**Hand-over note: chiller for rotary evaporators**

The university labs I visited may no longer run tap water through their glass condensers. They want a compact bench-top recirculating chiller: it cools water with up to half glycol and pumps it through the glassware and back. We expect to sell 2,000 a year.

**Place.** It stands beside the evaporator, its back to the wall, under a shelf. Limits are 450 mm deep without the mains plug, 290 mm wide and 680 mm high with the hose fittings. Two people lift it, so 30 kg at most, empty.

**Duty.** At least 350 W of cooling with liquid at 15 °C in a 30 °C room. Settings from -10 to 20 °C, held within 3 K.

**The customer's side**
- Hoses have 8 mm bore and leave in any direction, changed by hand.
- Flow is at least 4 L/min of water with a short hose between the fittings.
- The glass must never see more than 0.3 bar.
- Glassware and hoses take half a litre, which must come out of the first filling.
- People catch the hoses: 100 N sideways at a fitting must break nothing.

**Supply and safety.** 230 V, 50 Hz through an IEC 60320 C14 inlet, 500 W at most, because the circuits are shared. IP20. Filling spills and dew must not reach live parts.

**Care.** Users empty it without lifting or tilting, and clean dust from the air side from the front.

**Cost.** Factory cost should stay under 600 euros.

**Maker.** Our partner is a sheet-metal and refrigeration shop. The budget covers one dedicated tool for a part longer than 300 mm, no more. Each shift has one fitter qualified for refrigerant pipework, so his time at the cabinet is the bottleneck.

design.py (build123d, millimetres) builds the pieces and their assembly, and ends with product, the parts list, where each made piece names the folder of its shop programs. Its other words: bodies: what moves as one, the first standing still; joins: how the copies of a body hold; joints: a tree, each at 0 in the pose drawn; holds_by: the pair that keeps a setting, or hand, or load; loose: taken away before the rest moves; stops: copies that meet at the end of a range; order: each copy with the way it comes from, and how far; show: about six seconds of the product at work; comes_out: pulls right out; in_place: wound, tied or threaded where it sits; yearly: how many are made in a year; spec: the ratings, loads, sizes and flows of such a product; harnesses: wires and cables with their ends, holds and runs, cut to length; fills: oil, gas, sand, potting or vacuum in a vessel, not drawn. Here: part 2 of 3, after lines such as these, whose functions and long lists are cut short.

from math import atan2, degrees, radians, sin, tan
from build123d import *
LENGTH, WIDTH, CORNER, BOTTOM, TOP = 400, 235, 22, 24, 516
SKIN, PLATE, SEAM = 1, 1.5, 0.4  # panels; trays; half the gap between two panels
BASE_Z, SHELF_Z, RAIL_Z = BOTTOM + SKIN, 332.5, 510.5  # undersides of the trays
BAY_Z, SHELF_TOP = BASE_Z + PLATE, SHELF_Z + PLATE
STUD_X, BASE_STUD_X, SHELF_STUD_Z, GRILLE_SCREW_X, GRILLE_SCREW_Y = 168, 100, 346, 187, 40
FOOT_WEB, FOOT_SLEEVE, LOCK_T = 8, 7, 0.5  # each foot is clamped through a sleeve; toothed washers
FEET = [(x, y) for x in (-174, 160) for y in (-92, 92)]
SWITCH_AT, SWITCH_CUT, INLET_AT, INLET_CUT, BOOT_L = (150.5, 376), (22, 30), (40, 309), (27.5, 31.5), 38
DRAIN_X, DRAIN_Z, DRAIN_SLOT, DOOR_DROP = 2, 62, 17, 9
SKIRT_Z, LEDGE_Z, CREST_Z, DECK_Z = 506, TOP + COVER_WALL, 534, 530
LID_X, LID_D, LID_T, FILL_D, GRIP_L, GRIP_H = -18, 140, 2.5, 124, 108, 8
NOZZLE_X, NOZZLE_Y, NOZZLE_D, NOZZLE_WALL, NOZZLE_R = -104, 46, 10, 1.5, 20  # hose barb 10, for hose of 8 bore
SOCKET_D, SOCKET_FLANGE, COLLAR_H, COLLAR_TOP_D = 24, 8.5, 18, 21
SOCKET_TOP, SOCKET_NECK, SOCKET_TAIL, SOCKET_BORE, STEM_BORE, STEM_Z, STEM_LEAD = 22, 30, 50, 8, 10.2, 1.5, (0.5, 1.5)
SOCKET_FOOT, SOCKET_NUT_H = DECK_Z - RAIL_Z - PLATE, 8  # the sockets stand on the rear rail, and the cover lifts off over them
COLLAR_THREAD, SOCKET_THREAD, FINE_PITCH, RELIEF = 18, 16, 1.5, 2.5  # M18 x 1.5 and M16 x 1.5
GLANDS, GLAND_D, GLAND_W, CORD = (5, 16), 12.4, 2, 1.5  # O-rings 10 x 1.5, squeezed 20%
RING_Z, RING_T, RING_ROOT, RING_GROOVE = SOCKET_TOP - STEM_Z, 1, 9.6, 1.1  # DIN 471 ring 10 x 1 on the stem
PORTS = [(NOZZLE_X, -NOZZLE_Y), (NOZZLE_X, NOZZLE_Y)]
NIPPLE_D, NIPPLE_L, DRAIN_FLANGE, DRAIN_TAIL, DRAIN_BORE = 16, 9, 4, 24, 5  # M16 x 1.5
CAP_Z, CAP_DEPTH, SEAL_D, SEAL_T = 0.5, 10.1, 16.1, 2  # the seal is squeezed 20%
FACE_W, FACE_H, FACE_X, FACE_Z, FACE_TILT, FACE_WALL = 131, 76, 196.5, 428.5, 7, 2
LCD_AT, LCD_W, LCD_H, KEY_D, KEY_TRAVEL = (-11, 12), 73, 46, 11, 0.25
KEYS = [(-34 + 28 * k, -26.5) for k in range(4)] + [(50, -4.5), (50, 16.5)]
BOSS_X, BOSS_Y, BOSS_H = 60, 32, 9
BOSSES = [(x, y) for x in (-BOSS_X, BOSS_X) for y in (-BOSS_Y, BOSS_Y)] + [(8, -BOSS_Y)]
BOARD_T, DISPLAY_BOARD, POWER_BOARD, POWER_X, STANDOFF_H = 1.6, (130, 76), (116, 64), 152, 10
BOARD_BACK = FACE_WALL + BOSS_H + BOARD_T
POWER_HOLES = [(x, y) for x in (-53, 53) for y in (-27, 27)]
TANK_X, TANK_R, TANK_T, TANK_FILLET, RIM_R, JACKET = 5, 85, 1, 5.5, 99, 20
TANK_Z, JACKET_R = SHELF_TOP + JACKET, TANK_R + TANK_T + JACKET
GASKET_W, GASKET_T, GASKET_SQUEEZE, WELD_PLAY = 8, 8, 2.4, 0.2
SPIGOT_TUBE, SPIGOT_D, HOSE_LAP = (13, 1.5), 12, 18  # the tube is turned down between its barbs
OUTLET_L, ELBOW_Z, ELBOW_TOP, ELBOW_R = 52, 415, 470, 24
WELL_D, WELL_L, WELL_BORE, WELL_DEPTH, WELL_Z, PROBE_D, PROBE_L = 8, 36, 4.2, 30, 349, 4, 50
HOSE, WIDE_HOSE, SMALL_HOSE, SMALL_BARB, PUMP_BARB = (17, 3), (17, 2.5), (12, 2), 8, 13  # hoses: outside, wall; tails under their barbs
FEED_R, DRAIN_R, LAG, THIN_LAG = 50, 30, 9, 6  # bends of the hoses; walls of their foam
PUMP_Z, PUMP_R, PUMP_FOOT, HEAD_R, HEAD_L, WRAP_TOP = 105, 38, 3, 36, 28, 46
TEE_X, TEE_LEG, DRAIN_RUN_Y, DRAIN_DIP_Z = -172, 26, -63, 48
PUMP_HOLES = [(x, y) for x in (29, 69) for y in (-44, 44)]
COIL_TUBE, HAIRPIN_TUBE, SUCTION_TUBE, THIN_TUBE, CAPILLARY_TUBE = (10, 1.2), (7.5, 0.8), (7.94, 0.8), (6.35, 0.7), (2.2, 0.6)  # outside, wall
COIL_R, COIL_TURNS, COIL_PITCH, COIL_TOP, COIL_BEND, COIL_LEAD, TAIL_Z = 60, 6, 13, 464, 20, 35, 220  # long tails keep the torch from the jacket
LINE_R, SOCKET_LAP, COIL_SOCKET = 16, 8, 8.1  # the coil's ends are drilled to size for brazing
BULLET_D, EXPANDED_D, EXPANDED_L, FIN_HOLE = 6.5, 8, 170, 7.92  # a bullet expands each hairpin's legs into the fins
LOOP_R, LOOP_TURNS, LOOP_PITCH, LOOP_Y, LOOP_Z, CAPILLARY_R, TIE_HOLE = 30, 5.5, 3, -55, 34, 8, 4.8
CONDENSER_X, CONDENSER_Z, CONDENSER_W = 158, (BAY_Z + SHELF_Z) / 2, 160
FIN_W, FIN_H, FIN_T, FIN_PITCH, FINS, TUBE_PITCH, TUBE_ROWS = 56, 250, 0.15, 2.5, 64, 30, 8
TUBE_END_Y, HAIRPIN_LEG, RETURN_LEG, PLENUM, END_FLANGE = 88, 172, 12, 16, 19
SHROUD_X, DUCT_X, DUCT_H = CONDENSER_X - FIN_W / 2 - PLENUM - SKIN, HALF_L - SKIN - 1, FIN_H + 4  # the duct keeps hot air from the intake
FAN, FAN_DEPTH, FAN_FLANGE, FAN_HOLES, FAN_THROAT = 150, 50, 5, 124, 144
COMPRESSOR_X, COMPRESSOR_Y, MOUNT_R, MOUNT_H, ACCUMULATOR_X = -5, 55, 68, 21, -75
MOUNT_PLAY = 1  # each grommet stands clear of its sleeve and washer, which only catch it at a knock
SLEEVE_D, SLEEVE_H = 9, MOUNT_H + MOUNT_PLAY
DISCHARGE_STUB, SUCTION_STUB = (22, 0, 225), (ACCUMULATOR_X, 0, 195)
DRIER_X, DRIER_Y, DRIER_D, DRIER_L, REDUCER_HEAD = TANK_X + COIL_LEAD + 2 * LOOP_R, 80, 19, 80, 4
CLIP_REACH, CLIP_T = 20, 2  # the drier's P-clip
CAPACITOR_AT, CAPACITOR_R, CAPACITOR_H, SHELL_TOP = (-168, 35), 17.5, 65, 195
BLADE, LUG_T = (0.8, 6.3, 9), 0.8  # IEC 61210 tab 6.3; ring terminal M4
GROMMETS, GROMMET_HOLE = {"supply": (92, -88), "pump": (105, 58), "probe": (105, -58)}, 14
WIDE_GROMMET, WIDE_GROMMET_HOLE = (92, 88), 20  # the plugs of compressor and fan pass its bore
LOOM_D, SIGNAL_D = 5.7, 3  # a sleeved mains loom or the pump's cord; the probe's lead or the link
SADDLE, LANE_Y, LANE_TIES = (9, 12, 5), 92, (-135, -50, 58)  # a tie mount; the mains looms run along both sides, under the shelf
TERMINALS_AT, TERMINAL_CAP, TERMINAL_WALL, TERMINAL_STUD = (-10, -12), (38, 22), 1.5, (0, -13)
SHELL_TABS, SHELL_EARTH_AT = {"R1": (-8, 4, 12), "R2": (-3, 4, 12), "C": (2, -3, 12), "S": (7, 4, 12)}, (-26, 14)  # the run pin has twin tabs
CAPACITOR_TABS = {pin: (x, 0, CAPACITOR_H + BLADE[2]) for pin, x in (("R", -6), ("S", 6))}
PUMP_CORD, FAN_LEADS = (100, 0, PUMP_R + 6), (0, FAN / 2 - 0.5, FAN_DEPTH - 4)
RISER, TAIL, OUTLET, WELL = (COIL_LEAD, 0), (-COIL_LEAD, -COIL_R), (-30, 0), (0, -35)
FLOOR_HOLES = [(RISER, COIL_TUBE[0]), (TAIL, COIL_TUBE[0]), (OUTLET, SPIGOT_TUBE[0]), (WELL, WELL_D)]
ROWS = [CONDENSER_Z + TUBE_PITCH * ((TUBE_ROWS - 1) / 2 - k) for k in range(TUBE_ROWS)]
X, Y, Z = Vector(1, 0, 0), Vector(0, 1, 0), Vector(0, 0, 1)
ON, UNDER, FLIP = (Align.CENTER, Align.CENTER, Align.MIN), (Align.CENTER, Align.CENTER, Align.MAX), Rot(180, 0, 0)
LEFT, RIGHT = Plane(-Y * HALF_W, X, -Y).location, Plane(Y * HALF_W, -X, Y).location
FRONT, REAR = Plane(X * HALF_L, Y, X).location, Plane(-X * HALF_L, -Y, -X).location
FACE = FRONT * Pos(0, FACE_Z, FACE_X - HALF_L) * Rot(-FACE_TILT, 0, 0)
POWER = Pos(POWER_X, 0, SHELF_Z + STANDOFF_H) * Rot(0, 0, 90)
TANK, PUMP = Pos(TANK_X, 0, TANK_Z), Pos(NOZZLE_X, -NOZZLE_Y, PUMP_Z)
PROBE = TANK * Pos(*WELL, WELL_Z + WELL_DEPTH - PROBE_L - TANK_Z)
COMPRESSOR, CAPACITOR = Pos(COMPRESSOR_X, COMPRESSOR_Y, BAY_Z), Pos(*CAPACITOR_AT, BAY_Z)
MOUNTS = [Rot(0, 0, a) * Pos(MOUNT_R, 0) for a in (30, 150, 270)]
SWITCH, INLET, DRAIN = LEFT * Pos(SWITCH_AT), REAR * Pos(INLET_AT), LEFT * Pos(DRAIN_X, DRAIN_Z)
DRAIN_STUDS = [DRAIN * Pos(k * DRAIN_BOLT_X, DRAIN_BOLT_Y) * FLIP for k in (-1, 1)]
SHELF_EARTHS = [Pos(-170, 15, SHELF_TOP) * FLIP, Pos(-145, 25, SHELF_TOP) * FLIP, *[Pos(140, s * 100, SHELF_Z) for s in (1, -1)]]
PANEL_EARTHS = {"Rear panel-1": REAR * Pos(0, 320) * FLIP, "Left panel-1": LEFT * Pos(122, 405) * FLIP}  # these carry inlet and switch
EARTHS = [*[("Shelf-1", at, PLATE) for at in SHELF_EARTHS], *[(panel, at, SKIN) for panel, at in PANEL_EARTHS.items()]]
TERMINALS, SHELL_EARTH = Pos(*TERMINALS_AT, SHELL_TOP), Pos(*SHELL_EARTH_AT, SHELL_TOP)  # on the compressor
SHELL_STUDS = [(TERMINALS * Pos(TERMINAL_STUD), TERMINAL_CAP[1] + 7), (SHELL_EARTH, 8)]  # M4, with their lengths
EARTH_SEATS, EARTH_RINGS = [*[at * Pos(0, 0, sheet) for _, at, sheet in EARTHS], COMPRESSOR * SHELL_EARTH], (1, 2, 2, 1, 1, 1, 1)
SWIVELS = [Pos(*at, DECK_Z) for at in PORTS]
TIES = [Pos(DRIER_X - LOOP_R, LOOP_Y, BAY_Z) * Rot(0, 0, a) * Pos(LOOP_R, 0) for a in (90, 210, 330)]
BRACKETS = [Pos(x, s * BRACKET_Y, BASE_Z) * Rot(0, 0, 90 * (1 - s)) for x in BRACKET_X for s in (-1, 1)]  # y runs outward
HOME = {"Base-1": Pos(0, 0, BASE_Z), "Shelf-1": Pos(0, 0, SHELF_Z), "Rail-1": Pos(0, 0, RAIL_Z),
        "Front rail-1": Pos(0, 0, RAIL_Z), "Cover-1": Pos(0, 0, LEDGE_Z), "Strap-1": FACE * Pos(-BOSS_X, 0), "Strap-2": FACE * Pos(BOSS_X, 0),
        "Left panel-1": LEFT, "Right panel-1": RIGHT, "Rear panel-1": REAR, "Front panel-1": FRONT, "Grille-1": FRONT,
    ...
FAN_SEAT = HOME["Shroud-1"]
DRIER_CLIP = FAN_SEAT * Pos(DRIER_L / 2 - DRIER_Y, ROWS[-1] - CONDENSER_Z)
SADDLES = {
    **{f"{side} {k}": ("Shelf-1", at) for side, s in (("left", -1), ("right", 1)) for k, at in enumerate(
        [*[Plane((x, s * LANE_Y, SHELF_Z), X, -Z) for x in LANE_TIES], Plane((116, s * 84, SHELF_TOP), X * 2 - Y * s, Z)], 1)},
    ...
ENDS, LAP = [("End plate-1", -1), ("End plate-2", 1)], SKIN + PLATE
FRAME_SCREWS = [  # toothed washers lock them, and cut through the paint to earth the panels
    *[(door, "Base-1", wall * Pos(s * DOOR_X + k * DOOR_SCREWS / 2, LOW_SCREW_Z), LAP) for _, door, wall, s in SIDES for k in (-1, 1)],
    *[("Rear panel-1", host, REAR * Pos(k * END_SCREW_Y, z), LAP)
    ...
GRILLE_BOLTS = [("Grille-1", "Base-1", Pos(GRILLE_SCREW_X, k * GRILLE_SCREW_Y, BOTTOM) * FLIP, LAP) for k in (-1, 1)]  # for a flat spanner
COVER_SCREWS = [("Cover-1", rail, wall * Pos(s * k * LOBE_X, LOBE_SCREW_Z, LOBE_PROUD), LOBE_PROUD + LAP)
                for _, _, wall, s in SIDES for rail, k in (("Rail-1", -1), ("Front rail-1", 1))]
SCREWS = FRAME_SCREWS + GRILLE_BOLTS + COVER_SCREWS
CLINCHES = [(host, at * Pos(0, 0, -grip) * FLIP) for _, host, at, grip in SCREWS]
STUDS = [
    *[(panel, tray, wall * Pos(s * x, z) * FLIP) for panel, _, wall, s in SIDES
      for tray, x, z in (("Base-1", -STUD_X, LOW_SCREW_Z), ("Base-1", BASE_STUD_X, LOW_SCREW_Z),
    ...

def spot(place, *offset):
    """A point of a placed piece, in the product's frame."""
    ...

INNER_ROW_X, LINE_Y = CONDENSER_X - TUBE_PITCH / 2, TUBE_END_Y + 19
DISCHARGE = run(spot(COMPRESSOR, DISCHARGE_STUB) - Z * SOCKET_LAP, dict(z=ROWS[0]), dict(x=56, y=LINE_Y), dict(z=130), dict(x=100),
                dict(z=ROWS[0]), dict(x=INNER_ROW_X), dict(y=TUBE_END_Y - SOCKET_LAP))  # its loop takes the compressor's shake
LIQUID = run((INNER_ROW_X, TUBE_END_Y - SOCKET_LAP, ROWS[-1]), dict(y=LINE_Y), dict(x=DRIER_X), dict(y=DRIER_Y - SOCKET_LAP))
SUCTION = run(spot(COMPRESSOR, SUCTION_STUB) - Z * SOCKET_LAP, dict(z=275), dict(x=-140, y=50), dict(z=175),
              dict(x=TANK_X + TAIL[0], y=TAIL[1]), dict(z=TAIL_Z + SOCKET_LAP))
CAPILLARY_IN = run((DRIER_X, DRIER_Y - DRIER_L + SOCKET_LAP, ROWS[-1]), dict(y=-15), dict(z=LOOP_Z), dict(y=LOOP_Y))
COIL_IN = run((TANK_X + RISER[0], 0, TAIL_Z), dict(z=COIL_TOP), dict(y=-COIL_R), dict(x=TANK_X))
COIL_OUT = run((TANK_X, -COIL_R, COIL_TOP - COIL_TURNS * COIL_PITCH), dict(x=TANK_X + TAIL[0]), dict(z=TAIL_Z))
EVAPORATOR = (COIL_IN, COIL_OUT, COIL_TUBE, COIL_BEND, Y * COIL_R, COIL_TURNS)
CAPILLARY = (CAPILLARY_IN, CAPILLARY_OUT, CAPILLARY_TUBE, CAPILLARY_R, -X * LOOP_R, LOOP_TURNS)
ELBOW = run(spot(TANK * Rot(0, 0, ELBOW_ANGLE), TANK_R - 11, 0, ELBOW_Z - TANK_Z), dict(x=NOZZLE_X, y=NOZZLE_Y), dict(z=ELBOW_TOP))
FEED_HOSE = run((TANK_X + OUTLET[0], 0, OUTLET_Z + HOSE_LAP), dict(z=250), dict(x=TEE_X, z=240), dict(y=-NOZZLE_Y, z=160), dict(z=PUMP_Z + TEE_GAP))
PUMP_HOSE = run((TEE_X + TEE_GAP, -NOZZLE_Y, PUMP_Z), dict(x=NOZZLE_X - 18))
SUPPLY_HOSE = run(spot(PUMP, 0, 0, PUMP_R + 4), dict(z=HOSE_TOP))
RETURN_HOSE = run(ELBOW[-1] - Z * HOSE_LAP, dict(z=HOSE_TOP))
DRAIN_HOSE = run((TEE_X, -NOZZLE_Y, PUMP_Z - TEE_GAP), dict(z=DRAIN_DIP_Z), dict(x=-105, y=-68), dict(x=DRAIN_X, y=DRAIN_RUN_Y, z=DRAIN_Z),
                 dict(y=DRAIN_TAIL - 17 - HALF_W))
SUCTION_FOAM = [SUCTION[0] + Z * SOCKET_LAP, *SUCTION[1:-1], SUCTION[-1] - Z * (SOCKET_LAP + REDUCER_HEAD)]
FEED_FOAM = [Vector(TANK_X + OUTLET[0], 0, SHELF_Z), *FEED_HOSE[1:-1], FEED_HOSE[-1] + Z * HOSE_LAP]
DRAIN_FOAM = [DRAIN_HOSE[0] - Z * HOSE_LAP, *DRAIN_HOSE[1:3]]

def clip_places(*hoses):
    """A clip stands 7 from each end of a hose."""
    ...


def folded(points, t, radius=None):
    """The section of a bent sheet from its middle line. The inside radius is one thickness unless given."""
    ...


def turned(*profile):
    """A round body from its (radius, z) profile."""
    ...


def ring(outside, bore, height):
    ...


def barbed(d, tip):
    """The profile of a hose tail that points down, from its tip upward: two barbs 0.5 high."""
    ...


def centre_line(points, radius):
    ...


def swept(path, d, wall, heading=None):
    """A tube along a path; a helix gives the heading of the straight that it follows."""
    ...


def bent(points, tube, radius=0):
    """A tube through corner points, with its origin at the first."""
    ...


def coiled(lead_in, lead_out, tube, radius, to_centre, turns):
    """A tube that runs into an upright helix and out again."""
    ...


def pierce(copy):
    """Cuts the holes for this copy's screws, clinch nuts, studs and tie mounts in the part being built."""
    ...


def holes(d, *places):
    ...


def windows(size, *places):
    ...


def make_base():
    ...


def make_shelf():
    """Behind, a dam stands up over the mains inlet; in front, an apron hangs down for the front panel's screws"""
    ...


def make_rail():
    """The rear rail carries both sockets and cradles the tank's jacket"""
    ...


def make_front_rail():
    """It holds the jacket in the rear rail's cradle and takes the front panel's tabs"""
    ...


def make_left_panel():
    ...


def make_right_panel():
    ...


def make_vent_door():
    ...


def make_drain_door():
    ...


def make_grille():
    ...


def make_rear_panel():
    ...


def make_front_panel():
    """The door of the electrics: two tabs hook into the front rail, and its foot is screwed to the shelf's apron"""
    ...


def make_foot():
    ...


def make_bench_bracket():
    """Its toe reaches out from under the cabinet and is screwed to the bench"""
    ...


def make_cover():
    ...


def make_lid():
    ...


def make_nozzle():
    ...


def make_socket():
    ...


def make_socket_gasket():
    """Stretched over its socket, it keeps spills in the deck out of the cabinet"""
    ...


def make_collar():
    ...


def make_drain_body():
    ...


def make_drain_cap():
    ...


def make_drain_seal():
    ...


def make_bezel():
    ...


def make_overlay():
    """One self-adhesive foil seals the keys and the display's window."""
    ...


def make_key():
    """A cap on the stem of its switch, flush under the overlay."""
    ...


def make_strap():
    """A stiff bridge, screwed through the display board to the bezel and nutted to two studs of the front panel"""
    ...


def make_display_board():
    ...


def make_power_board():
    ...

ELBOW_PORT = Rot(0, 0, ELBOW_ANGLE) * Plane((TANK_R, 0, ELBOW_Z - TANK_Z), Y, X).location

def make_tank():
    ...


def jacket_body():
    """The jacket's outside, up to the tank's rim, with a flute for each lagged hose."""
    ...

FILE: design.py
def jacket_cup():
    rim = TOP - TANK_Z - TANK_T
    with BuildPart() as cup:
        add(jacket_body())
        with Locations((0, 0, rim)):
            Cylinder(RIM_R + 0.3, TANK_T, align=ON, mode=Mode.SUBTRACT)
        Cylinder(TANK_R + TANK_T, rim, align=ON, mode=Mode.SUBTRACT)
        for z, radius in ((0, TANK_FILLET + TANK_T), (rim, TANK_FILLET)):
            fillet(cup.edges().filter_by(GeomType.CIRCLE).filter_by_position(Axis.Z, z - 0.1, z + 0.1).sort_by(SortBy.RADIUS)[0], radius)
    return cup.part


def elbow_slot():
    with BuildPart() as slot:
        with BuildSketch(ELBOW_PORT):
            SlotCenterPoint((0, TOP - ELBOW_Z), (0, 0), SPIGOT_TUBE[0])
        extrude(amount=2 * JACKET, both=True)
    return slot.part


def make_jacket():
    with BuildPart() as jacket:
        add(jacket_cup())
        for at, d in FLOOR_HOLES:
            with Locations(at):
                Hole(PROBE_D / 2 if at == WELL else d / 2 + 1)
                Cylinder(d / 2 + 2, 2 * (TANK_Z - WELL_Z + 1), mode=Mode.SUBTRACT)  # room for the weld
        add(elbow_slot(), mode=Mode.SUBTRACT)  # lets the return elbow down
    return jacket.part


def make_gasket():
    return ring(2 * RIM_R, 2 * (RIM_R - GASKET_W), GASKET_T)


def barb_waste():
    """What the lathe takes off a spigot's end, which points down, to leave two barbs."""
    return turned(*barbed(SPIGOT_D, 0), (SPIGOT_D / 2, HOSE_LAP), (SPIGOT_D, HOSE_LAP), (SPIGOT_D, 0))


def make_outlet():
    d, wall = SPIGOT_TUBE
    with BuildPart() as outlet:
        add(ring(d, d - 2 * wall, OUTLET_L))
        add(barb_waste(), mode=Mode.SUBTRACT)
    return outlet.part


def make_elbow():
    with BuildPart() as elbow:
        add(bent(ELBOW, SPIGOT_TUBE, ELBOW_R))
        add(Pos(ELBOW[-1] - ELBOW[0]) * FLIP * barb_waste(), mode=Mode.SUBTRACT)
    return elbow.part


def make_well():
    r = WELL_BORE / 2
    return turned((0, WELL_DEPTH + r / tan(radians(59))), (r, WELL_DEPTH), (r, 0), (WELL_D / 2, 0), (WELL_D / 2, WELL_L), (0, WELL_L))


COIL_MOUTHS = [Vector(), COIL_OUT[-1] - COIL_IN[0]]


def make_evaporator():
    r = COIL_SOCKET / 2
    with BuildPart() as coil:
        add(coiled(*EVAPORATOR))
        with Locations(*COIL_MOUTHS):
            add(turned((0, 0), (r, 0), (r, SOCKET_LAP), (0, SOCKET_LAP + r / tan(radians(59)))), mode=Mode.SUBTRACT)
    return coil.part


def make_capillary():
    return coiled(*CAPILLARY)


def make_reducer():
    bore, plug, head = CAPILLARY_TUBE[0] / 2 + 0.05, SUCTION_TUBE[0] / 2, COIL_TUBE[0] / 2
    return turned((bore, -REDUCER_HEAD), (head, -REDUCER_HEAD), (head, 0), (plug, 0), (plug, SOCKET_LAP - 0.5),
                  (plug - 0.5, SOCKET_LAP), (bore, SOCKET_LAP))


def make_discharge_line():
    return bent(DISCHARGE, THIN_TUBE, LINE_R)


def make_liquid_line():
    return bent(LIQUID, THIN_TUBE, LINE_R)


def make_suction_line():
    return bent(SUCTION, SUCTION_TUBE, LINE_R)


def u_path(leg):
    with BuildLine(Plane.XZ) as path:
        up = Line((0, 0), (0, leg))
        turn = JernArc(up @ 1, up % 1, TUBE_PITCH / 2, -180)
        Line(turn @ 1, (TUBE_PITCH, 0))
    return path.wire()


def make_hairpin():
    """As expanded in the fins; the bullet leaves the bore at the size that takes a return bend."""
    d, wall = HAIRPIN_TUBE
    with BuildPart() as hairpin:
        add(swept(u_path(HAIRPIN_LEG), d, wall))
        for wide, narrow, mode in ((EXPANDED_D / 2, d / 2, Mode.ADD), (BULLET_D / 2, d / 2 - wall, Mode.SUBTRACT)):
            with Locations((0, 0), (TUBE_PITCH, 0)):
                add(turned((0, 0), (wide, 0), (wide, EXPANDED_L), (narrow, EXPANDED_L + 1), (0, EXPANDED_L + 1)), mode=mode)
    return hairpin.part


def make_return_bend():
    return swept(u_path(RETURN_LEG), *THIN_TUBE)


FIN_STACK = (FINS - 1) * FIN_PITCH + FIN_T
TUBES = [(k * TUBE_PITCH / 2, z - CONDENSER_Z) for k in (-1, 1) for z in ROWS]


def make_fins():
    with BuildPart() as stack:
        with Locations(*[(0, 0, k * FIN_PITCH) for k in range(FINS)]):
            Box(FIN_W, FIN_H, FIN_T, align=ON)
        with Locations(*TUBES):  # the collars of each fin reach the next
            Cylinder(FIN_HOLE / 2 + FIN_T, FIN_STACK, align=ON)
            Cylinder(FIN_HOLE / 2, FIN_STACK, align=ON, mode=Mode.SUBTRACT)
    return stack.part


def make_end_plate():
    y, back, mid = (SHELF_Z - BAY_Z - SKIN) / 2, -FIN_W / 2 - PLENUM + SKIN / 2, SKIN / 2
    with BuildPart() as plate:
        with BuildSketch(Plane.YZ.offset(FIN_W / 2)):
            add(folded([(-y, -END_FLANGE), (-y, mid), (y, mid), (y, -END_FLANGE)], SKIN))
        extrude(amount=FIN_W + PLENUM - 6, dir=-X)
        with BuildSketch(Plane.XZ):
            add(folded([(0, mid), (back, mid), (back, END_FLANGE)], SKIN))
        extrude(amount=FIN_H / 2, both=True)
        Box(DUCT_X - CONDENSER_X, DUCT_H, SKIN, align=(Align.MIN, Align.CENTER, Align.MIN))
        holes(EXPANDED_D, *TUBES)
        pierce("End plate-1")
    return plate.part


def make_shroud():
    y, mouth = (DUCT_H - SKIN) / 2, SHROUD_X - DUCT_X
    with BuildPart() as shroud:
        with BuildSketch(Plane.YZ):
            add(folded([(-y, mouth), (-y, -SKIN / 2), (y, -SKIN / 2), (y, mouth)], SKIN))
        extrude(amount=CONDENSER_W / 2 - 1, both=True)
        Box(CONDENSER_W + 2 * END_FLANGE, FIN_H - 10, SKIN, align=UNDER)
        holes(FAN_THROAT, (0, 0))
        pierce("Shroud-1")
    return shroud.part


# ---- Bought units

def make_compressor():
    """Rotary compressor with its accumulator, terminals, two welded studs and pinched charging stub"""
    with BuildPart() as unit:
        with Locations((0, 0, 14)):
            Cylinder(48, SHELL_TOP - 14, align=ON)
        with Locations((ACCUMULATOR_X, 0, 75)):
            Cylinder(20, 105, align=ON)
        fillet(unit.edges().filter_by(GeomType.CIRCLE), 12)
        with BuildSketch(Plane.XY.offset(12)):
            with Locations(*[at * Pos(-MOUNT_R / 2, 0) for at in MOUNTS]):
                SlotCenterToCenter(MOUNT_R, 28)
            with Locations(*MOUNTS):
                Circle(8, mode=Mode.SUBTRACT)
        extrude(amount=3)
        add(swept(centre_line([(ACCUMULATOR_X, 0, 80), (ACCUMULATOR_X, 0, 50), (-40, 0, 50)], 18), 12, 2))
        with Locations((-52, 0, 135)):  # strap
            Box(20, 16, 15)
        with Locations(TERMINALS):  # common, run and start; the protector ahead of the common pin is left out
            with Locations((0, 2)):
                Cylinder(11, 3, align=ON)
            with Locations(*SHELL_TABS.values()):
                Box(*BLADE, align=UNDER)
        for at, length in SHELL_STUDS:
            add(at * make_pin(4, length))
        with Locations((10, 26, 194)):  # charging stub
            Cylinder(3, 25, align=ON)
        for stub, (d, _) in ((DISCHARGE_STUB, THIN_TUBE), (SUCTION_STUB, SUCTION_TUBE)):
            with Locations(stub):
                Cylinder(d / 2 + 1, 35, align=UNDER)
                Cylinder(d / 2 + 0.05, 14, align=UNDER, mode=Mode.SUBTRACT)
    return unit.part


def make_terminal_cap():
    """It goes down over the plugged terminals; the wires leave by a notch that faces away from the stud"""
    d, height = TERMINAL_CAP
    with BuildPart() as cap:
        Cylinder(d / 2, height, align=ON)
        Cylinder(d / 2 - TERMINAL_WALL, height - TERMINAL_WALL, align=ON, mode=Mode.SUBTRACT)
        with BuildSketch(Plane.XZ):
            RectangleRounded(17, 2 * (height - 5), 3)
        extrude(amount=-d, mode=Mode.SUBTRACT)
        holes(4.5, (*TERMINAL_STUD, height))
    return cap.part


def make_mount():
    bore = SLEEVE_D / 2 + MOUNT_PLAY
    return turned((bore, 0), (13, 0), (13, 12), (8, 12), (8, 15), (10, 15), (9, MOUNT_H), (bore, MOUNT_H))


def hose_tail(d, length):
    """Points down from the origin."""
    return turned((0, -length), *barbed(d, -length), (d / 2, 0), (0, 0))


def pump_head(coat=0):
    r, nose = HEAD_R + coat, -HEAD_L / 2 - coat
    return Rot(0, 90, 0) * turned((0, nose), (r - 6, nose), (r, nose + 6), (r, HEAD_L / 2), (0, HEAD_L / 2))


def make_pump():
    ports = ((Rot(0, 90, 0), 36), (FLIP, PUMP_R + 22))
    with BuildPart() as pump:
        add(pump_head())
        add(turned((0, HEAD_L / 2), (PUMP_R, HEAD_L / 2), (PUMP_R, 110), (PUMP_R - 6, 116), (0, 116)), rotation=(0, 90, 0))
        with Locations((49, 0, BAY_Z - PUMP_Z)):
            Box(56, 104, PUMP_FOOT, align=ON)
            Box(56, 18, 50, align=ON)
        holes(4.5, *[(x, y, BAY_Z - PUMP_Z) for x, y in PUMP_HOLES])
        with Locations(PUMP_CORD):  # the bush that grips its cord
            Cylinder(5, 8, align=UNDER)
        for way, length in ports:
            add(way * hose_tail(PUMP_BARB, length))  # hose barb 14
        for way, length in ports:
            with Locations(way):
                Cylinder(4.5, length, align=UNDER, mode=Mode.SUBTRACT)
        Cylinder(26, 12, rotation=(0, 90, 0), mode=Mode.SUBTRACT)  # the impeller's chamber
    return pump.part


def make_tee():
    legs = ((FLIP, SPIGOT_D), (Rot(0, -90, 0), SPIGOT_D), (Pos(), SMALL_BARB))
    with BuildPart() as tee:
        Box(15, 15, 15)
        for way, d in legs:
            add(way * hose_tail(d, TEE_LEG))
        Box(10, 10, 10, mode=Mode.SUBTRACT)
        for way, d in legs:
            with Locations(way):
                Cylinder(d / 2 - 1.5, TEE_LEG, align=UNDER, mode=Mode.SUBTRACT)
    return tee.part


def make_clip(d):
    with BuildPart() as clip:
        Cylinder(d / 2 + 0.4, 7)
        with Locations((0, d / 2 + 1)):  # the pinched ear
            Box(6, 4, 7)
        Cylinder(d / 2 - 0.3, 7, mode=Mode.SUBTRACT)
    return clip.part


def make_strainer():
    stem = SPIGOT_TUBE[0] / 2 - SPIGOT_TUBE[1] - 0.2
    with BuildPart() as strainer:
        add(turned((stem - 0.5, -10), (stem, -10), (stem, 0), (10, 0), (10, 16), (0, 16), (0, 15.5), (9.5, 15.5), (9.5, 0.5), (stem - 0.5, 0.5)))
        with Locations((0, 0, 1)), PolarLocations(10, 6):  # the mesh in these windows is left out
            Box(4, 7, 13, align=ON, mode=Mode.SUBTRACT)
    return strainer.part


def make_drier():
    a, b = THIN_TUBE[0] / 2 + 0.05, CAPILLARY_TUBE[0] / 2 + 0.05
    return turned((a, 0), (a + 1, 0), (a + 1, 9), (DRIER_D / 2, 17), (DRIER_D / 2, DRIER_L - 17), (b + 1.2, DRIER_L - 6), (b + 1.2, DRIER_L),
                  (b, DRIER_L), (b, DRIER_L - 7), (8.7, DRIER_L - 17.5), (8.7, 17.5), (a, 10))


def make_drier_clip():
    r = SHROUD_X - DRIER_X
    with BuildPart() as clip:
        Box(13, CLIP_REACH + 6, CLIP_T, align=(Align.CENTER, Align.MIN, Align.MIN))
        with BuildSketch(Plane.YZ), Locations((0, r)):
            Circle(r - 0.5)
            Circle(DRIER_D / 2, mode=Mode.SUBTRACT)
        extrude(amount=6.5, both=True)
        holes(4.5, (0, CLIP_REACH))
    return clip.part


def make_tie():
    """Drawn tight round the capillary's turns; its arrowhead snaps into the base."""
    d, r, stack = CAPILLARY_TUBE[0], TIE_HOLE / 2, LOOP_TURNS * LOOP_PITCH
    with BuildPart() as tie:
        add(turned((0, -6), (1, -6), (r + 0.5, -PLATE), (r - 0.1, -PLATE), (r - 0.1, 0), (6, 0), (3, 2), (3, 6), (0, 6)))
        with Locations((0, 0, LOOP_Z - BAY_Z + stack / 2)):
            Box(d + 2.4, 3.6, stack + d + 2.4)
            Box(d + 0.05, 3.6, stack + d - 0.3, mode=Mode.SUBTRACT)
    return tie.part


def sleeve(points, tube, wall, radius):
    """Foam pipe insulation on a line or hose."""
    return bent(points, (tube[0] + 2 * wall, wall), radius)


def make_tail_lagging():
    with BuildPart() as shell:
        add(ring(COIL_TUBE[0] + 2 * THIN_LAG, COIL_TUBE[0], SHELF_Z - TAIL_Z + REDUCER_HEAD))
        split(bisect_by=Plane.YZ)
    return shell.part


def make_riser_lagging(bottom):
    """An upright hose's foam; its top is stretched over the socket's nut."""
    top, r = RAIL_Z - bottom, HOSE[0] / 2
    return turned((r, 0), (r + LAG, 0), (r + LAG, top), (14, top), (14, top - SOCKET_NUT_H), (r, top - SOCKET_NUT_H))


def make_return_wrap():
    """Foam tape, wound over the return elbow and its hose."""
    with BuildPart() as wrap:
        add(sleeve([*ELBOW[:2], RETURN_HOSE[0]], SPIGOT_TUBE, LAG, ELBOW_R))
        add(Pos(-ELBOW[0]) * TANK * jacket_body(), mode=Mode.SUBTRACT)
        with Locations(RETURN_HOSE[0] - ELBOW[0]):
            add(make_riser_lagging(RETURN_HOSE[0].Z))
    return wrap.part


def make_slot_plug():
    """Fills the jacket's slot over the elbow."""
    with BuildPart() as strip:
        add(jacket_cup())
        add(elbow_slot(), mode=Mode.INTERSECT)
        split(bisect_by=Plane.XY.offset(ELBOW_Z - TANK_Z + SPIGOT_TUBE[0] / 2))
    return strip.part


def make_pump_wrap():
    """Foam tape, wound over the pump's head, its inlet hose and the tee."""
    tee_x = TEE_X - NOZZLE_X
    with BuildPart() as wrap:
        for coat, mode in ((LAG, Mode.ADD), (0, Mode.SUBTRACT)):
            r = HOSE[0] / 2 + coat
            add(pump_head(coat), mode=mode)
            Cylinder(r, WRAP_TOP, align=ON, mode=mode)
            Cylinder(r, -tee_x, rotation=(0, -90, 0), align=ON, mode=mode)
            with Locations((tee_x, 0)):
                Cylinder(r + 2, 2 * TEE_LEG, mode=mode)
        split(bisect_by=Plane.YZ.offset(HEAD_L / 2), keep=Keep.BOTTOM)
    return wrap.part


def make_fan_frame():
    with BuildPart() as frame:
        with BuildSketch():
            RectangleRounded(FAN, FAN, 10)
        extrude(amount=FAN_FLANGE)
        Cylinder(FAN / 2 - 0.5, FAN_DEPTH, align=ON)
        Hole(FAN_THROAT / 2)
        with GridLocations(FAN_HOLES, FAN_HOLES, 2, 2):
            Hole(2.25)
        with Locations((0, 0, FAN_DEPTH)):  # struts, stator and shaft
            Box(FAN - 2, 7, 4, align=UNDER)
            Box(7, FAN - 2, 4, align=UNDER)
            Cylinder(28, 10, align=UNDER)
            Cylinder(4, 40, align=UNDER)
    return frame.part


def make_fan_rotor():
    with BuildPart() as rotor:
        with Locations((0, 0, 22.4)):
            Cylinder(28, 35)
            with PolarLocations(46, 5):
                Box(46, 44, 1.5, rotation=(40, 0, 0))
        Cylinder(FAN_THROAT / 2 - 2, FAN_DEPTH, align=ON, mode=Mode.INTERSECT)
        with Locations((0, 0, 9.9)):
            Cylinder(4.03, 40, align=ON, mode=Mode.SUBTRACT)
    return rotor.part


SWITCH_TABS = [(x, y, -26) for y in (-9, 9) for x in (-5, 5)]
INLET_TABS = [(-7, -9, -28), (7, 3, -28), (0, 10, -28)]  # IEC 60320 C14: fused line, neutral, earth


def snap_in(flange, cut, depth, tabs):
    """A panel unit: its flange, its body with a barb on each side, and its blade terminals."""
    with BuildPart() as unit:
        Box(*flange, align=ON)
        fillet(unit.edges().filter_by(Axis.Z), 2)
        Box(cut[0] - 0.2, cut[1] - 0.2, depth, align=UNDER)
        with BuildSketch(Plane.YZ):
            Polygon((-cut[1] / 2 - 0.6, -SKIN), (-cut[1] / 2 + 0.1, -7), (cut[1] / 2 - 0.1, -7), (cut[1] / 2 + 0.6, -SKIN), align=None)
        extrude(amount=4, both=True)
        with Locations(*tabs):
            Box(*BLADE, align=ON)
    return unit.part


def make_switch():
    with BuildPart() as switch:
        add(snap_in((28, 38, 2), SWITCH_CUT, 18, SWITCH_TABS))
        Box(19.2, 27.5, 16, mode=Mode.SUBTRACT)
        Cylinder(1, 20, rotation=(0, 90, 0))  # the rocker's pivot
    return switch.part


def make_rocker():
    with BuildPart() as rocker:
        with BuildSketch(Plane.YZ):
            with BuildLine():
                face = ThreePointArc((-13, 2.2), (0, 3.6), (11, 7.5))
                Polyline(face @ 1, (13, 0), (11, -2), (-11.5, -6), face @ 0)
            make_face()
            Circle(1.05, mode=Mode.SUBTRACT)
        extrude(amount=9.5, both=True)
    return rocker.part


def make_inlet():
    with BuildPart() as inlet:
        add(snap_in((31, 35, 4), INLET_CUT, 20, INLET_TABS))
        with BuildSketch(Plane.XY.offset(4)) as mouth:  # IEC 60320 C14
            with Locations((0, 6)):
                Rectangle(24.5, 16.5)
            chamfer(mouth.vertices().group_by(Axis.Y)[-1], 5)
        extrude(amount=-17, mode=Mode.SUBTRACT)
        with Locations((-7, 4, -16), (7, 4, -16), (0, 8, -13)):  # the earth pin leads by 3
            Box(2, 4, 15, align=ON)
        with BuildSketch(Plane.XY.offset(4)), Locations((0, -9.5)):  # the seam round the fuse drawer
            Rectangle(25, 11)
            Rectangle(24, 10, mode=Mode.SUBTRACT)
        extrude(amount=-1, mode=Mode.SUBTRACT)
    return inlet.part


def make_inlet_boot():
    """Stretched over the inlet's body, it covers the terminals; the leads leave by its floor, so that drips run away from them"""
    w, h = (v - 0.6 for v in INLET_CUT)
    with BuildPart() as boot:
        Box(w + 4, h + 4, BOOT_L, align=UNDER)
        fillet(boot.edges().filter_by(Axis.Z), 2)
        Box(w, h, BOOT_L - 2, align=UNDER, mode=Mode.SUBTRACT)
        with BuildSketch(Plane.XZ), Locations((0, INLET_TABS[0][2] + SKIN + 1)):
            SlotOverall(22, 10)
        extrude(amount=h, mode=Mode.SUBTRACT)
    return boot.part


def make_capacitor():
    with BuildPart() as can:
        add(turned((0, -11), (4, -11), (4, 0), (CAPACITOR_R, 0), (CAPACITOR_R, CAPACITOR_H), (0, CAPACITOR_H)))
        with Locations(*CAPACITOR_TABS.values()):
            Box(*BLADE, align=UNDER)
    return can.part


def make_capacitor_boot():
    """Stretched over the can, it shields the terminals from drips and from the rear vents"""
    r, neck = CAPACITOR_R - 0.5, 4
    return turned((r, -10), (r + 1.5, -10), (r + 1.5, 20), (neck + 1.5, 42), (neck + 1.5, 48), (neck, 48), (neck, 41), (r, 19))


def make_lcd():
    with BuildPart() as lcd:
        Box(LCD_W + 4, LCD_H + 4, BOSS_H - 0.5, align=ON)
        Box(LCD_W - 1, LCD_H - 1, BOSS_H + FACE_WALL - 0.2, align=ON)  # its cover glass stands in the window
    return lcd.part


def make_key_switch():
    with BuildPart() as body:
        Box(6, 6, 3.5, align=ON)
        with Locations((0, 0, 1.5 - KEY_TRAVEL)):
            Cylinder(1.8, 3, align=ON, mode=Mode.SUBTRACT)
    return body.part


def make_tie_mount():
    """Its arrowhead snaps into the sheet, and a tie passes under its bridge"""
    r = TIE_HOLE / 2
    with BuildPart() as mount:
        Box(*SADDLE, align=ON)
        with Locations((0, 0, SADDLE[2] / 2)):
            Box(4, SADDLE[1], 1.8, mode=Mode.SUBTRACT)
        add(turned((0, -5), (1, -5), (r + 0.5, -PLATE), (r - 0.1, -PLATE), (r - 0.1, 0), (0, 0)))
    return mount.part


def make_grommet(hole):
    r = hole / 2
    return turned((r - 2, -3), (r - 0.5, -3), (r + 0.8, 0), (r, 0), (r, PLATE), (r + 2, PLATE), (r + 2, PLATE + 2), (r - 2, PLATE + 2))


def make_retaining_ring():
    with BuildPart() as clip:
        with BuildSketch():
            Circle(RING_ROOT / 2 + 1.8)
            with Locations((6.1, -2.3), (6.1, 2.3)):  # lugs for the pliers
                Circle(1.55)
                Circle(0.75, mode=Mode.SUBTRACT)
            Circle(RING_ROOT / 2, mode=Mode.SUBTRACT)
        extrude(amount=RING_T)
        windows((6, 1.2), (RING_ROOT / 2 + 1, 0))
    return clip.part


def make_o_ring():
    with BuildPart() as seal:
        Torus((NOZZLE_D + CORD) / 2, CORD / 2)
    return seal.part


def make_pin(d, length):
    return turned((0, 0), (d / 2, 0), (d / 2, length), (0, length))


def make_screw(d, length, head_d, head_h):
    with BuildPart() as screw:
        Cylinder(head_d / 2, head_h, align=ON)
        fillet(screw.edges().sort_by(Axis.Z)[-1], head_h * 0.55)
        Cylinder(d / 2, length, align=UNDER)
        with Locations((0, 0, head_h)), PolarLocations(0, 2, angular_range=180):
            Box(d, d / 4, head_h, mode=Mode.SUBTRACT)
    return screw.part


def make_nut(d, flats, height):
    with BuildPart() as nut:
        with BuildSketch():
            RegularPolygon(flats / 2, 6, major_radius=False)
            Circle(d / 2, mode=Mode.SUBTRACT)
        extrude(amount=height)
    return nut.part


def make_bolt(d, length, flats, head_h):
    with BuildPart() as bolt:
        with BuildSketch():
            RegularPolygon(flats / 2, 6, major_radius=False)
        extrude(amount=head_h)
        Cylinder(d / 2, length, align=UNDER)
    return bolt.part


def make_lock_nut(d, flats, hexagon, height):
    with BuildPart() as nut:
        add(make_nut(d, flats, hexagon))
        add(ring(0.9 * flats, d, height))
    return nut.part


def make_clinch(d, shank, body, height):
    return turned((d / 2, -0.9), (shank / 2, -0.9), (shank / 2, 0), (body / 2, 0), (body / 2, height), (d / 2, height))


def copies(piece, places, lift=0):
    return [at * Pos(0, 0, lift) * piece for at in places]


if __name__ == "__main__":
    feet, mounts, keys = [Pos(at) for at in FEET], [COMPRESSOR * at for at in MOUNTS], [FACE * Pos(at) for at in KEYS]
    standoffs, studs = [POWER * Pos(at) for at in POWER_HOLES], [at for _, _, at in STUDS]
    hairpins = [Plane((INNER_ROW_X, TUBE_END_Y, z), X, -Y).location for z in ROWS]
    returns = [Plane((INNER_ROW_X + (k + 1) % 2 * TUBE_PITCH, TUBE_END_Y - SOCKET_LAP, z), -Z, Y).location for k, z in enumerate(ROWS[:-1])]
    bosses = [FACE * Pos(x, y, -BOARD_BACK - PLATE * (abs(x) == BOSS_X)) * FLIP for x, y in BOSSES]
    frame_screws, grille_bolts, cover_screws = ([at for _, _, at, _ in group] for group in (FRAME_SCREWS, GRILLE_BOLTS, COVER_SCREWS))
    earth_nuts = [at * Pos(0, 0, LOCK_T + rings * LUG_T) for at, rings in zip(EARTH_SEATS, EARTH_RINGS)]
    assembly = Compound(children=[
        HOME["Base-1"] * make_base(),  # Base-1
        HOME["Shelf-1"] * make_shelf(),  # Shelf-1
        HOME["Rail-1"] * make_rail(),  # Rail-1
        HOME["Front rail-1"] * make_front_rail(),  # Front rail-1
        LEFT * make_left_panel(),  # Left panel-1
        RIGHT * make_right_panel(),  # Right panel-1
        HOME["Drain door-1"] * make_drain_door(),  # Drain door-1
        HOME["Vent door-1"] * make_vent_door(),  # Vent door-1
        REAR * make_rear_panel(),  # Rear panel-1
        FRONT * make_front_panel(),  # Front panel-1
        FRONT * make_grille(),  # Grille-1
        HOME["Cover-1"] * make_cover(),  # Cover-1
        Pos(LID_X, 0, DECK_Z) * make_lid(),  # Lid-1
        *copies(make_screw(4, 10, 8, 3.1), frame_screws, LOCK_T),  # Screw
        *copies(make_bolt(4, 10, 7, 2.8), grille_bolts, LOCK_T),  # Grille bolt
        *copies(make_screw(4, 10, 8, 3.1), cover_screws),  # Cover screw
        *copies(ring(8, 4.3, LOCK_T), frame_screws + grille_bolts),  # Lock washer
        *copies(make_clinch(4, 5.4, 7.9, 2), [at for _, at in CLINCHES]),  # Clinch nut
        *copies(make_pin(4, 10), [*studs, *PANEL_EARTHS.values()]),  # Stud
        *copies(make_lock_nut(4, 7, 3.2, 5), studs, LAP),  # Nut
        *copies(make_foot(), feet),  # Foot
        *copies(ring(FOOT_SLEEVE, 5.5, FOOT_WEB), feet, BASE_Z - FOOT_WEB),  # Foot sleeve
        *copies(ring(10, 5.3, 1), feet, BASE_Z - FOOT_WEB - 1),  # Foot washer
        *copies(make_screw(5, 16, 9.5, 3.7), [at * FLIP for at in feet], FOOT_WEB + 1 - BASE_Z),  # Foot screw
        *copies(make_clinch(5, 6.4, 8.7, 2), feet, BAY_Z),  # Foot nut
        *copies(make_bench_bracket(), BRACKETS),  # Bench bracket
        *copies(make_socket(), SWIVELS),  # Socket
        *copies(make_nut(SOCKET_THREAD, 24, SOCKET_NUT_H), SWIVELS, RAIL_Z - SOCKET_NUT_H - DECK_Z),  # Socket nut
        *copies(make_socket_gasket(), SWIVELS, -SOCKET_FOOT),  # Socket gasket
        *copies(make_o_ring(), [at * Pos(0, 0, z) for at in SWIVELS for z in GLANDS]),  # O-ring

        *copies(make_nozzle(), SWIVELS, STEM_Z),  # Nozzle
        *copies(make_retaining_ring(), SWIVELS, SOCKET_TOP),  # Retaining ring
        *copies(make_collar(), SWIVELS, SOCKET_FLANGE),  # Collar
        DRAIN * make_drain_body(),  # Drain body-1
        *copies(make_pin(4, 12), DRAIN_STUDS),  # Drain stud
        *copies(make_lock_nut(4, 7, 3.2, 5), DRAIN_STUDS, SKIN + DRAIN_FLANGE),  # Drain nut
        DRAIN * Pos(0, 0, CAP_Z) * make_drain_cap(),  # Drain cap-1
        DRAIN * Pos(0, 0, CAP_Z + CAP_DEPTH - SEAL_T) * make_drain_seal(),  # Drain seal-1
        TANK * make_tank(),  # Tank-1
        TANK * make_jacket(),  # Jacket-1
        TANK * make_slot_plug(),  # Slot plug-1
        Pos(TANK_X, 0, TOP) * make_gasket(),  # Gasket-1
        TANK * Pos(*OUTLET, TANK_T - OUTLET_L) * make_outlet(),  # Outlet-1
        TANK * Pos(*OUTLET, TANK_T) * make_strainer(),  # Strainer-1
        Pos(ELBOW[0]) * make_elbow(),  # Elbow-1
        TANK * Pos(*WELL, WELL_Z - TANK_Z) * make_well(),  # Well-1
        PROBE * make_pin(PROBE_D, PROBE_L),  # Probe-1
        PUMP * make_pump(),  # Pump-1
        Pos(TEE_X, -NOZZLE_Y, PUMP_Z) * make_tee(),  # Tee-1
        Pos(FEED_HOSE[0]) * bent(FEED_HOSE, HOSE, FEED_R),  # Feed hose-1
        Pos(PUMP_HOSE[0]) * bent(PUMP_HOSE, WIDE_HOSE),  # Pump hose-1
        Pos(SUPPLY_HOSE[0]) * bent(SUPPLY_HOSE, WIDE_HOSE),  # Supply hose-1
        Pos(RETURN_HOSE[0]) * bent(RETURN_HOSE, HOSE),  # Return hose-1
        Pos(DRAIN_HOSE[0]) * bent(DRAIN_HOSE, SMALL_HOSE, DRAIN_R),  # Drain hose-1
        *copies(make_clip(HOSE[0]), clip_places(FEED_HOSE, PUMP_HOSE, SUPPLY_HOSE, RETURN_HOSE)),  # Hose clip
        *copies(make_clip(SMALL_HOSE[0]), clip_places(DRAIN_HOSE)),  # Drain clip
        Pos(FEED_FOAM[0]) * sleeve(FEED_FOAM, HOSE, LAG, FEED_R),  # Feed lagging-1
        PUMP * make_pump_wrap(),  # Pump wrap-1
        Pos(*PORTS[0], PUMP_Z + WRAP_TOP) * make_riser_lagging(PUMP_Z + WRAP_TOP),  # Supply lagging-1
        Pos(ELBOW[0]) * make_return_wrap(),  # Return wrap-1
        Pos(DRAIN_FOAM[0]) * sleeve(DRAIN_FOAM, SMALL_HOSE, THIN_LAG, DRAIN_R),  # Drain lagging-1
        COMPRESSOR * make_compressor(),  # Compressor-1
        *copies(make_mount(), mounts),  # Mount
        *copies(ring(SLEEVE_D, 6.4, SLEEVE_H), mounts),  # Mount sleeve
        *copies(make_pin(6, 35), mounts, -PLATE),  # Mount stud
        *copies(ring(18, 6.4, 1.6), mounts, SLEEVE_H),  # Mount washer
        *copies(make_lock_nut(6, 10, 5.2, 7), mounts, SLEEVE_H + 1.6),  # Mount nut
        Pos(DISCHARGE[0]) * make_discharge_line(),  # Discharge line-1
        HOME["End plate-1"] * Pos(0, 0, -(CONDENSER_W + FIN_STACK) / 2) * make_fins(),  # Fins-1
        *copies(make_end_plate(), [HOME["End plate-1"], HOME["End plate-2"]]),  # End plate
        *copies(make_hairpin(), hairpins),  # Hairpin
        *copies(make_return_bend(), returns),  # Return bend
        Pos(LIQUID[0]) * make_liquid_line(),  # Liquid line-1
        Plane((DRIER_X, DRIER_Y, ROWS[-1]), X, -Y).location * make_drier(),  # Drier-1
        DRIER_CLIP * make_drier_clip(),  # Drier clip-1
        Pos(CAPILLARY_IN[0]) * make_capillary(),  # Capillary-1
        *copies(make_tie(), TIES),  # Cable tie
        Pos(COIL_IN[0]) * make_reducer(),  # Reducer-1
        Pos(COIL_IN[0]) * make_evaporator(),  # Evaporator-1
        Pos(SUCTION[0]) * make_suction_line(),  # Suction line-1
        Pos(SUCTION_FOAM[0]) * sleeve(SUCTION_FOAM, SUCTION_TUBE, THIN_LAG, LINE_R),  # Lagging-1
        *copies(make_tail_lagging(), [Pos(COIL_IN[0] + at) * Rot(0, 0, a) for a in (0, 180) for at in COIL_MOUTHS], -REDUCER_HEAD),  # Tail lagging
        FAN_SEAT * make_shroud(),  # Shroud-1
        FAN_SEAT * make_fan_frame(),  # Fan frame-1
        FAN_SEAT * make_fan_rotor(),  # Fan rotor-1
        FACE * make_bezel(),  # Bezel-1
        FACE * make_overlay(),  # Overlay-1
        FACE * Pos(0, 0, -BOARD_BACK) * make_display_board(),  # Display board-1
        FACE * Pos(*LCD_AT, BOARD_T - BOARD_BACK) * make_lcd(),  # LCD-1
        *copies(make_key_switch(), keys, BOARD_T - BOARD_BACK),  # Key switch
        *copies(make_pin(3.5, 8), keys, BOARD_T - BOARD_BACK + 1.5),  # Key stem
        *copies(make_key(), keys),  # Key
        *copies(make_strap(), [HOME["Strap-1"], HOME["Strap-2"]]),  # Strap
        *copies(make_screw(2.9, 9.5, 5.5, 2.4), bosses),  # Bezel screw
        POWER * make_power_board(),  # Power board-1
        *copies(ring(4.2, 3, STANDOFF_H), standoffs, -STANDOFF_H),  # Standoff
        *copies(make_screw(3, 6, 5.6, 2.4), standoffs, BOARD_T),  # Board screw
        SWITCH * make_switch(),  # Switch-1
        SWITCH * make_rocker(),  # Rocker-1
        INLET * make_inlet(),  # Mains inlet-1
        INLET * Pos(0, 0, -SKIN) * make_inlet_boot(),  # Inlet boot-1
        CAPACITOR * make_capacitor(),  # Capacitor-1
        CAPACITOR * Pos(0, 0, -PLATE - 6.8) * make_nut(8, 13, 6.8),  # Capacitor nut-1
        CAPACITOR * Pos(0, 0, CAPACITOR_H) * make_capacitor_boot(),  # Capacitor boot-1
        COMPRESSOR * TERMINALS * make_terminal_cap(),  # Terminal cap-1
        COMPRESSOR * TERMINALS * Pos(*TERMINAL_STUD, TERMINAL_CAP[1]) * make_lock_nut(4, 7, 3.2, 5),  # Terminal nut-1
        *copies(make_pin(4, 10), SHELF_EARTHS),  # Earth stud
        *copies(ring(8, 4.3, LOCK_T), EARTH_SEATS),  # Earth washer
        *copies(make_lock_nut(4, 7, 3.2, 5), earth_nuts),  # Earth nut
        *copies(make_grommet(GROMMET_HOLE), [Pos(at) for at in GROMMETS.values()], SHELF_Z),  # Grommet
        Pos(*WIDE_GROMMET, SHELF_Z) * make_grommet(WIDE_GROMMET_HOLE),  # Wide grommet-1
        *copies(make_tie_mount(), [at.location for _, at in SADDLES.values()]),  # Tie mount
    ])


def names(piece, count):
    return [f"{piece}-{k + 1}" for k in range(count)]


def put(what, way, travel=30):
    return {"put": [what] if isinstance(what, str) else what, "from": [round(v, 4) for v in way], "travel": travel}


def along(place):
    return Plane(place).z_dir


def screws(held):
    heads = names("Screw", len(FRAME_SCREWS)) + names("Grille bolt", len(GRILLE_BOLTS)) + names("Cover screw", len(COVER_SCREWS))
    for k, (head, (under, _, at, _)) in enumerate(zip(heads, SCREWS), 1):
        if under == held:
            yield from [put(f"Lock washer-{k}", along(at), 5)] * (held != "Cover-1") + [put(head, along(at), 12)]


def nuts(panel):
    """Each nut comes in through the nearest opening: a doorway or an open end."""
    for k, (pressed_in, tray_copy, at) in enumerate(STUDS, 1):
        inward, x, clear = along(at), at.position.X, Z * (-30 if "rail" in tray_copy.lower() else 15)
        way = [] if "Strap" in tray_copy else [clear, -X * 20, -inward * 50] if abs(x) < STUD_X - 1 else [clear, inward * 35, X * x / 3]
        if pressed_in == panel:
            yield {"put": [f"Nut-{k}"], "path": [inward * 10, *way]}


EARTH_STUDS = [*names("Earth stud", len(SHELF_EARTHS)), *[f"Stud-{len(STUDS) + k}" for k in (1, 2)], "Compressor-1"]
TIE_MOUNTS = dict(zip(SADDLES, names("Tie mount", len(SADDLES))))


def with_inserts(copy, *more):
    """A group: the sheet with its clinch nuts and studs pressed in, and its tie mounts snapped in."""
    return {"group": copy[:-2] + " " + copy[-1], "steps": [
        {"put": [copy]},
        *[put(f"Clinch nut-{k}", along(at), 5) for k, (host, at) in enumerate(CLINCHES, 1) if host == copy],
        *[put(f"Stud-{k}", -along(at), 12) for k, (panel, _, at) in enumerate(STUDS, 1) if panel == copy],
        *[put(stud, -along(at), 12) for stud, (host, at, _) in zip(EARTH_STUDS, EARTHS) if host == copy],
        *[put(TIE_MOUNTS[name], at.z_dir, 8) for name, (host, at) in SADDLES.items() if host == copy], *more]}


def on_earths(piece, *studs):
    return [put(f"{piece}-{k}", along(EARTH_SEATS[k - 1]), 12) for k in studs]


def hooked_on(copy, way, *fittings, drop=(-Z * DOOR_DROP,)):
    """A panel, with what was fitted to it on the bench, rises into its place and is screwed on."""
    group = with_inserts(copy, *fittings)
    return [*[group] * bool(fittings), {"put": ["@" + group["group"] if fittings else copy], "path": [*drop, way * 60]}, *screws(copy)]


# ---- Wiring

def tabs(copy, by, place, pins, out):
    """An insulated receptacle on each of a unit's tabs."""
    pins = {pin: spot(place, at) for pin, at in pins.items()}
    return {"on": copy, "by": by, "at": sum(pins.values(), Vector()) / len(pins), "out": out, "pins": pins}


def lug(stud, out, layer=0):
    """A ring terminal on an earth stud, between the toothed washer and the lock nut."""
    seat = EARTH_SEATS[stud - 1]
    return {"on": EARTH_STUDS[stud - 1], "by": "ring M4", "at": spot(seat, 0, 0, LOCK_T + layer * LUG_T), "out": out.normalized(), "row": along(seat)}


def tied(d, *mounts):
    """Ties round a bundle of this diameter."""
    return {n: {"tie": TIE_MOUNTS[n], "at": at.offset(SADDLE[2] + d / 2).origin, "along": at.x_dir} for n, (_, at) in SADDLES.items() if n in mounts}


def sleeved(*via):
    return {"via": via, "cover": "sleeve"}


def dressed(*via):
    """A sleeved run that the fitter bends to shape."""
    return {**sleeved(*via), "dressed": True}


def power(ref):
    return {"board": "Power board-1", "ref": ref}


def display(ref):
    return {"board": "Display board-1", "ref": ref}


CHASSIS, LEFT_ON, RIGHT_ON = "Earth washer-7", "Nut-6", "Nut-12"  # the last pieces of the open chassis and of each side panel
LIVE, NEUTRAL, PE = (f"1 mm2 {colour}" for colour in ("brown", "blue", "green-yellow"))
MAINS_A, COMPRESSOR_A, START_A, PUMP_A, FAN_A = 2.5, 2, 1.3, 0.25, 0.2
HARNESSES = [
    # The loops at the inlet shed drips, and let the rear panel come 100 away; the earth lead goes taut last.
    {"name": "Supply", "after": CHASSIS,
     "ends": {"inlet": tabs("Mains inlet-1", "flag 6.3", INLET, dict(zip("LNE", INLET_TABS)), -Z), "stud": lug(1, -Y),
              "switch": {**tabs("Switch-1", "spade 6.3", SWITCH, dict(zip("LN", SWITCH_TABS)), Y), "after": LEFT_ON}},
     "holds": {**tied(LOOM_D, "left 1", "left 2", "left 3", "left 4"), "fork": {"at": (-172, -40, 284), "along": Z}},
     "runs": [["inlet", 22.5, "fork"], ["fork", 160, (-166, -38, 258), (-148, -30, 258), (-144, -18, 295), (-158, -14, 320), "stud"],
              sleeved("fork", 165, (-173, -46, 255), (-172, -68, 240), (-170, -90, 260), (-164, -92, 305), "left 1", 85.5, "left 2", 108.5, "left 3"),
              dressed("left 3", 78, (84, -89, 319), (92, -88, 333), (98, -89, 345), "left 4",
                      76, (130, -74, 350), (136, -56, 366), (150, -58, 368), "switch")],
     "wires": [["L_IN", "inlet.L", "switch.L", LIVE, MAINS_A], ["N_IN", "inlet.N", "switch.N", NEUTRAL, MAINS_A], ["PE", "inlet.E", "stud.1", PE]]},
    {"name": "Switched supply", "after": CHASSIS,
     "ends": {"switch": {**tabs("Switch-1", "spade 6.3", SWITCH, dict(zip("LN", SWITCH_TABS[2:])), Y), "after": LEFT_ON}, "board": power("J1")},
     "runs": [sleeved("switch", 90, (142, -54, 384), (114, -39, 368), "board")],
     "wires": [["L", "switch.L", "board.1", LIVE, MAINS_A], ["N", "switch.N", "board.2", NEUTRAL, MAINS_A]]},
    {"name": "Rear panel bond", "after": CHASSIS,
     "ends": {"panel": {**lug(5, Y - Z), "after": "Earth washer-5"}, "stud": lug(2, Y - X * 2)},
     "runs": [["panel", 175, (-188, 20, 295), (-184, 26, 260), (-162, 32, 260), (-164, 32, 305), "stud"]],
     "wires": [["PE", "panel.1", "stud.1", PE]]},
    {"name": "Left panel bond", "after": CHASSIS,
     "ends": {"panel": {**lug(6, -Z), "after": "Earth washer-6"}, "stud": lug(4, -X)},
     "runs": [["panel", 80, (110, -108, 366), (104, -103, 346), "stud"]],
     "wires": [["PE", "panel.1", "stud.1", PE]]},
